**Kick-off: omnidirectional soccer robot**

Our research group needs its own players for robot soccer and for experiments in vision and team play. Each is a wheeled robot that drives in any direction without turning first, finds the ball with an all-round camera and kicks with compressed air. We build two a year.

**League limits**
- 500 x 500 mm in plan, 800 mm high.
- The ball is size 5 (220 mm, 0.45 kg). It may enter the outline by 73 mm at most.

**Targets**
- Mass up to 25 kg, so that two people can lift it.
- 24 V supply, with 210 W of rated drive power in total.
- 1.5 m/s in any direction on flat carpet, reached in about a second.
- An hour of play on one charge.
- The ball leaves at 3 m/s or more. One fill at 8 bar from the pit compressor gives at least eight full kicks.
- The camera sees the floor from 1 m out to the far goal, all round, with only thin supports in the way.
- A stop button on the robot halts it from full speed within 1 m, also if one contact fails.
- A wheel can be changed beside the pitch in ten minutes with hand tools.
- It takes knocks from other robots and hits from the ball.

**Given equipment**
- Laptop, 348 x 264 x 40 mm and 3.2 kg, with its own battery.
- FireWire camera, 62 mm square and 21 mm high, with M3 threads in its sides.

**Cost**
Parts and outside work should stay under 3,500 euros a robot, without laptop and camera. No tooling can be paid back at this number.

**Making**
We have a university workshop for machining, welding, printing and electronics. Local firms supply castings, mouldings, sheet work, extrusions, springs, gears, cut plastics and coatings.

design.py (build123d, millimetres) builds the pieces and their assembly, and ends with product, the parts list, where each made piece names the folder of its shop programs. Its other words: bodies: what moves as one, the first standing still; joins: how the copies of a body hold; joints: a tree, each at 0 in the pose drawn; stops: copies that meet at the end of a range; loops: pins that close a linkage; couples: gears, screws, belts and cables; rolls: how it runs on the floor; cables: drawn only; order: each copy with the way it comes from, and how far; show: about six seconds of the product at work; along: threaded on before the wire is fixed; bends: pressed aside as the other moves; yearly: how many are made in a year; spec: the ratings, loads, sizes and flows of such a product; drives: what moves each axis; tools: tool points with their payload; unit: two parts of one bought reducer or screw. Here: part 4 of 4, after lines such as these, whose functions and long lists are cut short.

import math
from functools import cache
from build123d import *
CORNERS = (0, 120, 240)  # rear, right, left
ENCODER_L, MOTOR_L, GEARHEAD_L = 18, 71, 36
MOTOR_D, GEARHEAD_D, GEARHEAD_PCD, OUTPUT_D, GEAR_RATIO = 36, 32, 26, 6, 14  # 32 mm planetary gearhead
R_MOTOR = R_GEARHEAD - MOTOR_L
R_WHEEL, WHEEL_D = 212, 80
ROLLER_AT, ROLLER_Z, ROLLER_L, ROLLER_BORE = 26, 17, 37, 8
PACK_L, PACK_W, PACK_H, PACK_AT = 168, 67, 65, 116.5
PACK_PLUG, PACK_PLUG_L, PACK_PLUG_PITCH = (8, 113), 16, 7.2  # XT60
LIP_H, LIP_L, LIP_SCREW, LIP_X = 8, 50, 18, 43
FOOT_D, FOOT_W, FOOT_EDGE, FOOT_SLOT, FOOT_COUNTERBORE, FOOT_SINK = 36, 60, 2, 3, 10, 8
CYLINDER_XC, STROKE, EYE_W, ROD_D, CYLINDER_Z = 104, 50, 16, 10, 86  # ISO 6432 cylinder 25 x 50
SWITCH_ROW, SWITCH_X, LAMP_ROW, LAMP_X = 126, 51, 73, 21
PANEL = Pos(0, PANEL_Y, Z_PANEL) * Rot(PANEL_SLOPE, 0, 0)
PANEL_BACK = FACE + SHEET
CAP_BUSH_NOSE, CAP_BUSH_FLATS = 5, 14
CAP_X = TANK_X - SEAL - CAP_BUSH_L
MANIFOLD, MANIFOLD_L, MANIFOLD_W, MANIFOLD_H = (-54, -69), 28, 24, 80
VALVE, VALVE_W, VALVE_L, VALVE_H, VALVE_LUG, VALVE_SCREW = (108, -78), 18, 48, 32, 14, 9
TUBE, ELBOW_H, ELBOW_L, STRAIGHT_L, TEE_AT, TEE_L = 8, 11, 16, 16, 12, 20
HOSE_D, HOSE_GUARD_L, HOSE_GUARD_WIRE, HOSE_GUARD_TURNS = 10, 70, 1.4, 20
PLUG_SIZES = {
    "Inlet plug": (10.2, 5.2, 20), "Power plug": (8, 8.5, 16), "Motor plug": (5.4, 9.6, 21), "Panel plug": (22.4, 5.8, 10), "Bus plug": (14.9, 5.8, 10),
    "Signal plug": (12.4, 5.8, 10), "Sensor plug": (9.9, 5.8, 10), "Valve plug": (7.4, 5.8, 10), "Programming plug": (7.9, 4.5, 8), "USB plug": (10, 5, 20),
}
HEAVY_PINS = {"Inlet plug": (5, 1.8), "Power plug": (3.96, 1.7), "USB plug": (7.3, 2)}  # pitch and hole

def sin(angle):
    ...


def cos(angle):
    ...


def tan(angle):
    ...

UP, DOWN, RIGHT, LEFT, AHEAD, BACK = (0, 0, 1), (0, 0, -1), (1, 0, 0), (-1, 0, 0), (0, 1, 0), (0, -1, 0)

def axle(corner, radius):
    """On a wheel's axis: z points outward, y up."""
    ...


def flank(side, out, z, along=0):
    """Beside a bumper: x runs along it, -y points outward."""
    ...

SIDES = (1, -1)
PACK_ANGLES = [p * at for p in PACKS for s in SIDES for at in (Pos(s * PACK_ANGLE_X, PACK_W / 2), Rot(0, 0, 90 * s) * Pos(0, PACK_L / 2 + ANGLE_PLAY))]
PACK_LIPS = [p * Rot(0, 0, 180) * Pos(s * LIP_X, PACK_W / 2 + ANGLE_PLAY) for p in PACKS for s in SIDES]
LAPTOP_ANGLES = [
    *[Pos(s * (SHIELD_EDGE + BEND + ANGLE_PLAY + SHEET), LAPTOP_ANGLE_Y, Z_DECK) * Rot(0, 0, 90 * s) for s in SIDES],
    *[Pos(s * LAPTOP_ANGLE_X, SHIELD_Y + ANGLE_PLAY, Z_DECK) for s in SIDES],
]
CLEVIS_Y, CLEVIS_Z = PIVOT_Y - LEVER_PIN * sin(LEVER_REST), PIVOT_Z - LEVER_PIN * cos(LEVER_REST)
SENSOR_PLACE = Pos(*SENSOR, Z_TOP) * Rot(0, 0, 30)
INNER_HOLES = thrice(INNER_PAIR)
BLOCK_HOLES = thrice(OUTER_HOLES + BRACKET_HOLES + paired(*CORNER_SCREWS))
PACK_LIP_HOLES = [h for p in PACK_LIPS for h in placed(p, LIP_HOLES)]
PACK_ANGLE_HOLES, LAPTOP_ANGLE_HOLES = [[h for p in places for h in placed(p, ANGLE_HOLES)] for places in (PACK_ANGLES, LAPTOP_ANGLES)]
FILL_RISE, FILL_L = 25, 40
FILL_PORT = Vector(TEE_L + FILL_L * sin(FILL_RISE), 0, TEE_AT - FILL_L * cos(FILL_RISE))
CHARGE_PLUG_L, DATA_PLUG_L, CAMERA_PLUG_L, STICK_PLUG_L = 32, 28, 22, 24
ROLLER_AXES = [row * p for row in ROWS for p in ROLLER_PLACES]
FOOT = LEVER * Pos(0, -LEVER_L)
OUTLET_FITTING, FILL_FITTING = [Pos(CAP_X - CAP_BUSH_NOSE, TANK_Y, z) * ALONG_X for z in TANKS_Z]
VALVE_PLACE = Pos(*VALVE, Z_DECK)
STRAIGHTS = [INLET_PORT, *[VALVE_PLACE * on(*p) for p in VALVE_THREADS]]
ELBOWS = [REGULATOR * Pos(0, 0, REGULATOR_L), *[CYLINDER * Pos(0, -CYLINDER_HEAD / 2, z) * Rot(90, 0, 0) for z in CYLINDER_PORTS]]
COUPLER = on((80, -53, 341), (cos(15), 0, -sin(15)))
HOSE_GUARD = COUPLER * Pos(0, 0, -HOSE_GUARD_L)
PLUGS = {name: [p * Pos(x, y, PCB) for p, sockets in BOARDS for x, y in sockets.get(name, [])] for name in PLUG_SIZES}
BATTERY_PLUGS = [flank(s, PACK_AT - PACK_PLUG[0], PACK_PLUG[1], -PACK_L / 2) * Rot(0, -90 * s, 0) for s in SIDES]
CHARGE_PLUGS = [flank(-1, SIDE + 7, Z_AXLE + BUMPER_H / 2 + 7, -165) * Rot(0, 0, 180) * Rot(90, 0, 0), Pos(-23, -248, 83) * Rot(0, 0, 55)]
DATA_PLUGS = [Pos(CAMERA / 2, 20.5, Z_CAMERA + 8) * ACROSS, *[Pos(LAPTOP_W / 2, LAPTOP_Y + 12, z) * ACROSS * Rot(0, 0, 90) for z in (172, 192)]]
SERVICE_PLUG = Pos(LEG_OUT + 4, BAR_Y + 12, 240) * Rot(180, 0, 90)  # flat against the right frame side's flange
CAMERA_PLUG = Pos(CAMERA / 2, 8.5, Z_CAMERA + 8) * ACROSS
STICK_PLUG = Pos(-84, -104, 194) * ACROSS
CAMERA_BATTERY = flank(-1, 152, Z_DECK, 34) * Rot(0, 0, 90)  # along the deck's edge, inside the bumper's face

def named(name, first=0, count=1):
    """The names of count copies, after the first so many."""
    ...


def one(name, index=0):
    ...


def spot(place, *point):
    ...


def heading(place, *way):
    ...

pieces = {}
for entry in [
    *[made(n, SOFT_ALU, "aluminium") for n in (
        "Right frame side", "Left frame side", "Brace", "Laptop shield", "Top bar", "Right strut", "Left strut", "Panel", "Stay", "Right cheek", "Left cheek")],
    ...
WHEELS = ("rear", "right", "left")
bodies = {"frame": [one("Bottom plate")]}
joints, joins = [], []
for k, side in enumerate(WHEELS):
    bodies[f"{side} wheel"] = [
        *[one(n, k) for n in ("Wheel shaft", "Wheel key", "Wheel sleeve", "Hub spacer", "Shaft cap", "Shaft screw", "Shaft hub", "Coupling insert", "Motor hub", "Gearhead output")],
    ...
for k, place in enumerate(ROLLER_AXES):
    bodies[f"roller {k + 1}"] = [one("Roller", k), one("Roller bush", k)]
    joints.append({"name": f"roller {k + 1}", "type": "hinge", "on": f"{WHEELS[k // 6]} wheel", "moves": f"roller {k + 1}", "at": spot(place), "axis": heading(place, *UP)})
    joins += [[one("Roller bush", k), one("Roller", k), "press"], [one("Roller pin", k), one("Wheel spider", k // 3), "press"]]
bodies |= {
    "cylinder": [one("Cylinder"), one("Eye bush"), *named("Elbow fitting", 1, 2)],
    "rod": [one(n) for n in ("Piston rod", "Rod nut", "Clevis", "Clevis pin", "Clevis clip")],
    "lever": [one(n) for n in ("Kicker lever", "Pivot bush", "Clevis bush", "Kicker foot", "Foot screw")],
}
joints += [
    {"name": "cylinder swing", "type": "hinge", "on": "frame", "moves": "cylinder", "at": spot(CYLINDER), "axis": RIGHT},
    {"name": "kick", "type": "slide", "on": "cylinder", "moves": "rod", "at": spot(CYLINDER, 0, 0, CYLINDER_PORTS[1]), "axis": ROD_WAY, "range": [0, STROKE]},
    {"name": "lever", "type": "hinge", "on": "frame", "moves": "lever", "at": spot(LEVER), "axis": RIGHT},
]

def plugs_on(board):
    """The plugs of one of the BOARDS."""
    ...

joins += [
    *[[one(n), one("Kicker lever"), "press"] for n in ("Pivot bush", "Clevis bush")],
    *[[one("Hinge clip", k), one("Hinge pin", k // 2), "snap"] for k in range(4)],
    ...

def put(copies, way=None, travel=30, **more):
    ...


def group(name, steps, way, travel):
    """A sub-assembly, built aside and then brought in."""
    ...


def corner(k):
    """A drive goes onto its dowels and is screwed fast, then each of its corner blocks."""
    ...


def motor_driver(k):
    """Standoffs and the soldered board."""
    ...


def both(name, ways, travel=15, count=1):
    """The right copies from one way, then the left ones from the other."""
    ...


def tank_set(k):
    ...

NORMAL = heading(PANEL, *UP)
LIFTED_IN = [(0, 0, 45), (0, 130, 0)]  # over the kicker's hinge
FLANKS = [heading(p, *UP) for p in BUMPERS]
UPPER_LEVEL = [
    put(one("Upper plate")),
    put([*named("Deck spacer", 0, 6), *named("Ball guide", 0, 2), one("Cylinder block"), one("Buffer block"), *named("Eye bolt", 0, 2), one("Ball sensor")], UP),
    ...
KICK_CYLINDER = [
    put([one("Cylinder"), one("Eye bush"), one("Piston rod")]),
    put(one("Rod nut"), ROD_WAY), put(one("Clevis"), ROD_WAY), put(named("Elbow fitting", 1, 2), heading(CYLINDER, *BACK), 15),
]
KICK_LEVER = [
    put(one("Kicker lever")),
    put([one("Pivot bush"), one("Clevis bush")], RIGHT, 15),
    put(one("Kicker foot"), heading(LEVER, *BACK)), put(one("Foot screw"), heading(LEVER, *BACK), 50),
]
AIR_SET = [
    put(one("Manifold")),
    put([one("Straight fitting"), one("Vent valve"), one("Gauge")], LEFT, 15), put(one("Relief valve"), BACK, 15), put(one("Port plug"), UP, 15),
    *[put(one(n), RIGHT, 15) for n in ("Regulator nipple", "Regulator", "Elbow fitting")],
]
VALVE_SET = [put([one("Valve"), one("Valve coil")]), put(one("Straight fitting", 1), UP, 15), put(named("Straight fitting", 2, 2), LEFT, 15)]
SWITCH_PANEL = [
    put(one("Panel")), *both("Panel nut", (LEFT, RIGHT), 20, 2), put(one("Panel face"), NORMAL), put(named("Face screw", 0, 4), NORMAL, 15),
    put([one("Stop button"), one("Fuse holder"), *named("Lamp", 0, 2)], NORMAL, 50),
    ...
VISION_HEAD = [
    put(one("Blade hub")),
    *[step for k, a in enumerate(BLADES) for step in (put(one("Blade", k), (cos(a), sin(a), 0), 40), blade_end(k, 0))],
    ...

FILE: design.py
# Every screw in a tapped metal hole, and each set screw, is fitted with medium threadlocker.
order = [
    *group("drive base", [
        put(one("Bottom plate")),
        *[step for k in range(len(WHEELS)) for step in corner(k)],
        *group("upper level", UPPER_LEVEL, UP, 40),
        put([*named("Top screw", 0, len(BLOCK_HOLES)), *named("Inner block screw", 0, len(INNER_HOLES))], UP, 20),
        *group("cylinder", KICK_CYLINDER, UP, 50),
        put(one("Hinge pin", 1), RIGHT, 60), put(named("Hinge clip", 2, 2), UP, 20),
        *motor_driver(1), *motor_driver(2),
        put([*named("Stop angle", 0, len(PACK_ANGLES)), *named("Battery lip", 0, len(PACK_LIPS))], UP),
        put([*named("Angle screw", 0, len(PACK_ANGLE_HOLES)), *named("Lip screw", 0, len(PACK_LIP_HOLES))], UP, 20),
        *both("Bumper rail", FLANKS), *both("Bumper screw", FLANKS, count=4), *both("Bumper pad", FLANKS),
    ], None, 0),
    *group("deck", [
        put(one("Deck")), put([one("Grommet"), one("Tube grommet")], UP, 10),
        put(named("Stop angle", len(PACK_ANGLES), len(LAPTOP_ANGLES)), UP), put(named("Angle screw", len(PACK_ANGLE_HOLES), len(LAPTOP_ANGLE_HOLES)), UP, 20),
        put([one("Hinge block"), *named("Seat pad", 0, 2), one("Tank bracket")], UP),
        *motor_driver(0),
        *group("air set", AIR_SET, UP, 200),
        put(named("Foot bolt", 6, 2), UP, 200),
        put([*named("Foot nut", 6, 2), *named("Hinge block screw", 0, 4), *named("Manifold screw", 0, 2)], DOWN, 15),
        put([one(n) for n in ("Right frame side", "Left frame side", "Right strut", "Left strut")], UP, 280),
        put(named("Foot bolt", 0, 6), UP, 280), put(named("Foot nut", 0, 6), DOWN, 15),
        *group("valve", VALVE_SET, UP, 30), put(named("Valve screw", 0, 2), UP, 15),
        put(named("Standoff", 12, 4), UP, 15),
        *group("controller", [put(one("Controller board")), put(plugs_on(3), UP)], UP, 30),
        put(named("Board screw", 12, 4), UP, 12),
        put(named("Brace", 0, 2), UP, 30), put(named("Brace bolt", 0, 2), BACK, 15), put(named("Brace nut", 0, 2), AHEAD, 15),
        put(one("Top bar"), UP, 40),
        put(named("Bar bolt", 0, 4), BACK, 15), put(named("Bar nut", 0, 4), AHEAD, 90),
        put(named("Back pad", 0, 4), AHEAD, 15),
        *group("lower tank", tank_set(0), LEFT, 320), *group("upper tank", tank_set(1), LEFT, 320),
        put(named("Tank tie", 0, 4), in_place="tied"),
        *group("panel", SWITCH_PANEL, NORMAL, 70),
        *both("Panel bolt", (RIGHT, LEFT), count=2),
    ], UP, 60),
    put(named("Deck screw", 0, 6), UP, 15),
    *group("lever", KICK_LEVER, AHEAD, 70),
    put(one("Hinge pin"), RIGHT, 60), put(named("Hinge clip", 0, 2), UP, 20),
    put(one("Clevis pin"), LEFT, 28), put(one("Clevis clip"), AHEAD, 20),
    *group("vision head", VISION_HEAD, UP, 70),
    put(named("Bar bolt", 4, 2), BACK, 15), put(named("Bar nut", 4, 2), AHEAD, 10),
    put(one("Blade bolt"), RIGHT, 15), put(one("Stay nut", 2), LEFT, 10),
    put([one(n) for n in ("Laptop bottom", "Laptop case", "Laptop screen", "Laptop lid", "Radio card")], path=LIFTED_IN),
    put(one("Laptop shield"), path=LIFTED_IN),
    put([one("Right strap"), one("Left strap")], in_place="threaded"), put(named("Buckle", 0, 2), BACK, 15),
    *[put(one("Battery", k), path=[(0, 0, LIP_H + 0.5), tuple(100 * v for v in way)]) for k, way in enumerate(FLANKS)],
    put(named("Battery strap", 0, 2), in_place="threaded"), *both("Battery plug", [heading(p, *UP) for p in BATTERY_PLUGS], 12),
    put(one("Camera battery"), UP, 10), put([*named("Data plug", 0, 3), one("Camera plug"), one("Service plug")], RIGHT, 20), put(one("Camera battery plug"), LEFT, 40),
    put([one("Coupler body"), one("Coupler sleeve")], NORMAL), put(named("Charge plug", 0, 2), UP, 20),
]

# ---------------------------------------------------------------- cables and tubes
def lead(d, finish, *corners, last="frame", bend=4.5):
    """A cable through these corners, each rounded to about so many diameters."""
    corners = [Vector(c) for c in corners]
    runs = [b - a for a, b in zip(corners, corners[1:])]
    turns = [0, *[tan(a.get_angle(b) / 2) for a, b in zip(runs, runs[1:])], 0]
    points = [(corners[0], runs[0])]
    for k in range(1, len(runs)):
        radius = min(bend * d, *[runs[n].length / (turns[n] + turns[n + 1]) for n in (k - 1, k)])
        points += [(corners[k] + run.normalized() * (way * radius * turns[k]), run) for way, run in ((-1, runs[k - 1]), (1, runs[k]))]
    points.append((corners[-1], runs[-1]))
    points = [p for p, after in zip(points, points[1:]) if (after[0] - p[0]).length > 1] + points[-1:]
    through_points = [["frame", tuple(at), tuple(way.normalized())] for at, way in points]
    through_points[0][1], through_points[-1][0] = tuple(corners[0]), last
    return {"d": d, "finish": finish, "through": through_points}


def rising(start, z):
    """Straight up from a plug to that level."""
    return start, (*tuple(start)[:2], z)


def falling(end, z):
    return (*end[:2], z), end


def in_slot(x, y, high, low):
    """Down through the deck's cable slot."""
    return (x, y, high), (x, y, low)


def at_pack(side, across, z, away):
    """A charging lead, out of the rear end of a battery."""
    return [spot(flank(side, PACK_AT + across * 15, z, -PACK_L / 2 - run)) for run in (0, away)]


def at_pole(k, upper):
    """Out of one pole of a battery's plug."""
    return [spot(BATTERY_PLUGS[k], SIDES[k] * (1 if upper else -1) * PACK_PLUG_PITCH / 2, 0, PACK_PLUG_L + run) for run in (0, 12)]


def at_panel(*points):
    return [spot(PANEL, *p) for p in points]


def at_switch(row):
    """Out of a tag of the main switch's second pole."""
    return at_panel(*[(SWITCH_X + 4, SWITCH_ROW + row, -PANEL_BACK - 22 - run) for run in (0, 10)])


def to_camera(s):
    """One of the camera's two wires, from behind the panel up to its plug."""
    return [(64 + 1.5 * s, -74 - 2 * s, 258), (66 + s, -59, 280), (66 + s, -59, 300), (32 + s, -40, 345), (40 + s, -12 - s, 385), (76 + s, 5 - s, 405), *[spot(CAMERA_PLUG, 0, s, CAMERA_PLUG_L + run) for run in (21 + s, 0)]]


def guard_turn(turns):
    """A point on the hose's kink guard, and the way its wire runs there."""
    r, pitch, place = (HOSE_D + HOSE_GUARD_WIRE) / 2, (HOSE_GUARD_L - HOSE_GUARD_WIRE) / HOSE_GUARD_TURNS, HOSE_GUARD * Rot(0, 0, 360 * turns)
    return ["frame", spot(place, r, 0, pitch * turns), heading(place, 0, 1, pitch / (2 * math.pi * r))]


def at_plug(place, length, away):
    return [spot(place, 0, 0, length + run) for run in (0, away)]


TOPS = {name: [spot(p, 0, 0, PLUG_SIZES[name][2]) for p in places] for name, places in PLUGS.items()}
POWER, MOTOR, BUS, ENCODER = [TOPS[f"{kind} plug"] for kind in ("Power", "Motor", "Bus", "Signal")]
inlet_pole = lambda side: spot(PLUGS["Inlet plug"][0], side * HEAVY_PINS["Inlet plug"][0] / 2, 0, PLUG_SIZES["Inlet plug"][2])
panel_pole = lambda x: spot(PLUGS["Panel plug"][0], x, 0, PLUG_SIZES["Panel plug"][2])
MOTOR_LEADS = [spot(axle(c, R_MOTOR), 0, MOTOR_D / 2 + 3, 5) for c in CORNERS]
ENCODER_LEADS = [spot(axle(c, R_MOTOR - ENCODER_L / 2), 0, 26, 0) for c in CORNERS]
ELBOW_ENDS = [spot(p, ELBOW_L, 0, ELBOW_H) for p in ELBOWS]
STRAIGHT_ENDS = [spot(p, 0, 0, STRAIGHT_L) for p in STRAIGHTS]
COUPLER_TIE = Pos(spot(COUPLER, 0, 0, 9)) * Rot(41, 0, 0) * Rot(0, 0, 45) * Rot(90, 0, 0)  # slanted round the coupler and the strut
RED, BROWN, BLACK, GREY, WHITE, BLUE = "#a3201f rubber", "#5c2018 rubber", "black rubber", "grey rubber", "#dedfd2 rubber", "#5d9be0 plastic"

# Supply rails
#   24 V, 7.5 A running and 18 A peak: both batteries in series, each on an XT60 plug > slow 12.5 A fuse > main switch > XT30 inlet of the controller board, in 2.5 mm2.
#     There a 6.3 A fuse for each motor board guards its VH plugs and its 0.75 mm2 lead.
#   24 V, 0.3 A: behind a resettable 0.5 A fuse on the controller, for the lamps, the ball sensor, the controller's own 5 V and the stop circuit.
#   12 V and 5 V, 0.1 A: step-down modules on the boards, for gate drivers, microcontrollers and encoders.
#   9.6 V, 0.1 A: the camera's own stick battery > its plug > the main switch's second pole > barrel plug. The laptop runs on its own battery.
# Stop button: two channels, either of which stops all drives; neither carries motor current or charges a capacitor
#   first contact, 24 V 0.2 A: the valve coil and a relay on each motor board, which drops, cuts its motor off and brakes it on 2.7 ohm, from full speed in about 0.8 m
#   second contact, 5 V: RUN, without which the gate drivers hold all MOSFETs off, and the transistors in series with the relays' coils and the valve coil open
# Loads
#   each motor, 2.4 A running and 6 A peak: the MOSFET bridge of its motor board, by a 2 x 0.75 mm2 lead on a Mini-Fit plug
#   each encoder: its motor board, by a four-core lead; each motor board: the controller's two-wire bus and both stop channels, by a five-core lead
#   valve coil, 0.13 A: a transistor on the controller; ball sensor, stop contacts and both lamps: the controller
#   controller: USB to the laptop; camera: FireWire to the laptop
# Air: coupler > check valve > both tanks, 8 bar > manifold with gauge, relief and vent > regulator, 6 bar > 5/2 valve > cylinder, which stays drawn in without power
#   The cushions and both exhaust throttles are set so that the piston lands softly at either end in a kick without a ball, and are locked there.
cables = [
    # battery, fuse, switch and stop
    lead(3, BLACK, *at_pole(1, True), *at_pole(0, True)[::-1]),
    lead(3, RED, *at_pole(0, False), *in_slot(5, -141, 184, 109)[::-1], *at_panel((0, 80, -22), (-SWITCH_X, 92, -24), (-SWITCH_X, SWITCH_ROW - 5, -24))),
    lead(3, RED, *at_panel((-SWITCH_X, SWITCH_ROW, -36), (-SWITCH_X, SWITCH_ROW, -48), (SWITCH_X - 4, SWITCH_ROW, -48), (SWITCH_X - 4, SWITCH_ROW, -PANEL_BACK - 22))),
    lead(3, RED, *at_panel((SWITCH_X - 4, SWITCH_ROW - 9, -PANEL_BACK - 22), (SWITCH_X - 4, SWITCH_ROW - 9, -40)), *falling(inlet_pole(1), 214)),
    lead(3, BLACK, *at_pole(1, False), *in_slot(-4, -141, 174, 109)[::-1], (6, -119, 186), (30, -113, 192), (64, -112, 202), *falling(inlet_pole(-1), 202)),
    lead(3, GREY, *rising(panel_pole(6), 176), *at_panel((36, 70, -26), (32, SWITCH_ROW - 4, -28), (15, SWITCH_ROW - 4, -28))),
    # charging leads
    *[lead(2.5, colour, *at_pack(1, -1, 90 + 4 * s, 30), (-6 + 3 * s, -180, 98), *[spot(CHARGE_PLUGS[1], CHARGE_PLUG_L / 2 + run, -3 * s, 4.5) for run in (14, 0)])
      for s, colour in zip(SIDES, (RED, "#5a1414 rubber"))],
    *[lead(2.5, colour, *at_pack(-1, 1, 104 + 3 * s, 15), (-92, -168, 98 + 3 * s), *[spot(CHARGE_PLUGS[0], CHARGE_PLUG_L / 2 + run, 3 * s, 4.5) for run in (16, 0)])
      for s, colour in zip(SIDES, (RED, BLACK))],
    # 24 V to the motor boards
    lead(4, RED, *rising(POWER[3], 190), *falling(POWER[0], 190)),
    lead(4, RED, *rising(POWER[4], 197), *in_slot(-4, -97, 197, 128), (-36, -58, 128), *falling(POWER[2], 124)),
    lead(4, RED, *rising(POWER[5], 204), *in_slot(4, -102, 204, 104), (28, -84, 102), (36, -20, 104), *falling(POWER[1], 106)),
    # motors and encoders
    lead(4, BLACK, *rising(MOTOR_LEADS[0], 74), (-34, -43, 74), (-34, -58, 114), *in_slot(-4, -110, 194, 114)[::-1], *falling(MOTOR[0], 194)),
    *[lead(4, BLACK, *rising(MOTOR_LEADS[k], 112), *falling(MOTOR[k], 112)) for k in (1, 2)],
    lead(3, GREY, *rising(ENCODER_LEADS[0], 77), (-42, -33, 77), (-42, -52, 118), *in_slot(-5, -119, 186, 120)[::-1], (-50, -106, 186), *falling(ENCODER[0], 184)),
    *[lead(3, GREY, *rising(ENCODER_LEADS[k], 86), (s * 50, 8, 98), *falling(ENCODER[k], 98)) for k, s in zip((1, 2), SIDES)],
    # bus, sensor, valve and lamps
    lead(3, GREY, *rising(BUS[4], 179), (-12, -113, 179), *falling(BUS[0], 181)),
    lead(3, GREY, *rising(BUS[3], 178), *in_slot(4, -92, 178, 134), (-26, -60, 135), (-26, 36, 128), *falling(BUS[2], 100)),
    lead(3, GREY, *rising(BUS[5], 178), *in_slot(4, -127, 178, 110), (32, -88, 108), (52, -40, 108), *falling(BUS[1], 106)),
    lead(3, GREY, *rising(TOPS["Sensor plug"][0], 184), *in_slot(4, -134, 184, 116), (30, -96, 116), (54, -56, 133), (60, 60, 130), *falling(spot(SENSOR_PLACE, 0, 0, 31), 130)),
    *[lead(1.6, BLUE, *rising(Vector(TOPS["Valve plug"][0]) + (-1.25 * s, 0, 0), 174 + s), (84, -130, 170 + s), (94, -122, 176 + s), (108 - 3 * s, -118, 176 + s), (108 - 3 * s, -144, 176 + s),
           *[spot(VALVE_PLACE, -3 * s, -VALVE_L / 2 - 26 - run, 12) for run in (16, 0)], bend=8) for s in SIDES],
    *[lead(2, BLACK, *rising(panel_pole(3 * s - 4), 178), *at_panel((s * LAMP_X, LAMP_ROW, -24), (s * LAMP_X, LAMP_ROW, -14))) for s in SIDES],
    # laptop and camera
    lead(4, WHITE, *rising(TOPS["USB plug"][0], 191), (125, -112, 190), (214, 36, 172), *at_plug(DATA_PLUGS[1], DATA_PLUG_L, 14)[::-1], bend=12),
    lead(4, WHITE, *at_plug(DATA_PLUGS[0], DATA_PLUG_L, 30), (96, -5, 410), (100, -34, 330), (108, -62, 298), (130, -80, 184), (194, 2, 196), (214, 36, 192),
         *at_plug(DATA_PLUGS[2], DATA_PLUG_L, 14)[::-1], bend=7),
    lead(4, WHITE, *at_plug(SERVICE_PLUG, DATA_PLUG_L, 22), (186, 18, 170), (139, -80, 165), (118, -120, 183), *falling(TOPS["Programming plug"][0], 180), bend=7),
    *[lead(1.8, colour, *[spot(CAMERA_BATTERY, 0, -95 - run, 8 - s) for run in (0, 11 + 1.5 * s)], (-98 + 0.5 * s, -138 - 0.9 * s, 172 + 0.5 * s), *[spot(STICK_PLUG, 0, 1.3 * s, -run) for run in (15, 0)], bend=15)
      for s, colour in zip(SIDES, (BROWN, BLUE))],
    lead(1.8, BROWN, *[spot(STICK_PLUG, 0, 1.3, STICK_PLUG_L + run) for run in (0, 12)], (-30, -92, 217), (SWITCH_X - 2, -76, 224), *at_switch(-9)[::-1], bend=8),
    lead(1.8, BROWN, *at_switch(0), *to_camera(1), bend=15),
    lead(1.8, BLUE, *[spot(STICK_PLUG, 0, -1.3, STICK_PLUG_L + run) for run in (0, 12)], (-30, -90, 213), (58, -72, 218), *to_camera(-1), bend=15),
    # air
    {"d": HOSE_D, "finish": "#c3ccd2 plastic", "through": [
        ["frame", spot(FILL_FITTING, *FILL_PORT), (cos(FILL_RISE), 0, sin(FILL_RISE))], ["frame", (-80, -15, 330), (1, -0.12, 0.45)],
        ["frame", (-32, -38, 353), (1, -0.55, 0.4)], ["frame", spot(HOSE_GUARD), heading(COUPLER, *UP)], ["frame", spot(COUPLER), heading(COUPLER, *UP)]]},
    # the coupler's kink guard, a wire wound round the hose
    {"d": HOSE_GUARD_WIRE, "finish": "nickel", "through": [guard_turn(k / 4) for k in range(4 * HOSE_GUARD_TURNS + 1)]},
    # a cable tie holds the hose's coupler to the right strut
    lead(1.2, WHITE, *[spot(COUPLER_TIE, x, y, 0) for x, y in ((0, -29), (5, -29), (16, -2), (10, 10.5), (-10, 10.5), (-16, -2), (-5, -29), (0, -29))]),
    lead(TUBE, BLUE, spot(FILL_FITTING, -TEE_L, 0, TEE_AT), spot(OUTLET_FITTING, TEE_L, 0, TEE_AT)),
    lead(TUBE, BLUE, spot(OUTLET_FITTING, 0, -TEE_L, TEE_AT), (CAP_X - CAP_BUSH_NOSE - TEE_AT, MANIFOLD[1], 184), *at_plug(STRAIGHTS[0], STRAIGHT_L, 9)[::-1]),
    lead(TUBE, BLUE, *rising(ELBOW_ENDS[0], 191), (44, -56, 252), *falling(STRAIGHT_ENDS[1], 252)),
    lead(TUBE, BLUE, STRAIGHT_ENDS[2], (40, *STRAIGHT_ENDS[2][1:]), (40, *ELBOW_ENDS[1][1:]), ELBOW_ENDS[1], last="cylinder"),
    lead(TUBE, BLUE, STRAIGHT_ENDS[3], (40, *STRAIGHT_ENDS[3][1:]), (40, -56, 114), (42, *ELBOW_ENDS[2][1:]), ELBOW_ENDS[2], last="cylinder"),
]

COURSE = (sin(30), cos(30), 0)


def drive_to(distance, seconds):
    """The wheels roll their share of the way, and the rollers take the share along each axle."""
    rollers = {}
    for k, place in enumerate(ROLLER_AXES):
        rim = Vector(heading(place, *UP)).cross(Vector(heading(place, *RIGHT)))
        rollers[f"roller {k + 1}"] = -math.degrees(distance * rim.dot(Vector(COURSE)) / (WHEEL_D / 2 - ROLLER_AT))
    return {"move": {"roll": distance, **rollers}, "seconds": seconds}


product = {
    "name": "Omnidirectional soccer robot",
    "yearly": 2,
    "pieces": pieces,
    "bodies": bodies,
    "joins": joins,
    "joints": joints,
    "loops": [{"between": ["rod", "lever"], "at": (0, CLEVIS_Y, CLEVIS_Z), "axis": RIGHT}],
    "stops": [{"joint": "kick", "at": at, "between": [one("Piston rod"), one("Cylinder")]} for at in (0, STROKE)],
    "bends": [[one("Buffer"), one("Kicker foot")]],
    "couples": [{"follows": f"{side} rotor", "drive": f"{side} wheel", "ratio": GEAR_RATIO, "between": [one("Motor rotor", k), one("Gearhead output", k)], "unit": True}
                for k, side in enumerate(WHEELS)],
    # 81 mN m x 14 x 0.75 at 2.4 A; the bridge's 6 A give the gearhead's 2.25 N m. The cylinder's 491 mm2 at 6 bar, rated less a tenth for its seals.
    "drives": [
        *[{"joint": f"{side} wheel", "by": [one("Motor", k), one("Motor rotor", k)], "rated": 0.85, "peak": 2.25, "speed": 2650, "brake": False} for k, side in enumerate(WHEELS)],
        {"joint": "kick", "by": [one("Cylinder"), one("Piston rod")], "rated": 265, "peak": 295, "speed": 1500},
    ],
    "tools": [{"on": one("Kicker foot"), "at": spot(FOOT, FOOT_D / 2, 0, 0), "payload_kg": 0.45}],  # a size 5 ball
    "rolls": {"along": COURSE, "wheels": [[f"{side} wheel", *named("Roller", 6 * k, 6)] for k, side in enumerate(WHEELS)]},
    "cables": cables,
    "order": order,
    "show": [
        drive_to(450, 1.8),
        {"move": {"kick": STROKE}, "seconds": 0.25},
        {"move": {"kick": 0}, "seconds": 0.6},
        drive_to(600, 0.8),
        {"move": {"kick": STROKE}, "seconds": 0.25},
        {"move": {"kick": 0}, "seconds": 0.6},
        drive_to(0, 2),
    ],
    "spec": {
        "size": [490, 432, 595], "grams": 22500, "volts": 24, "watts": 210,
        "loads": [{"in": tank_copy, "bar": 8} for tank_copy in named("Tank", 0, 2)],
        "flows": [{"of": "air", "bar": 8, "in": spot(STRAIGHTS[0], 0, 0, STRAIGHT_L - 2), "out": spot(ELBOWS[0], ELBOW_L - 2, 0, ELBOW_H), "bore": 3.5}],
    },
}
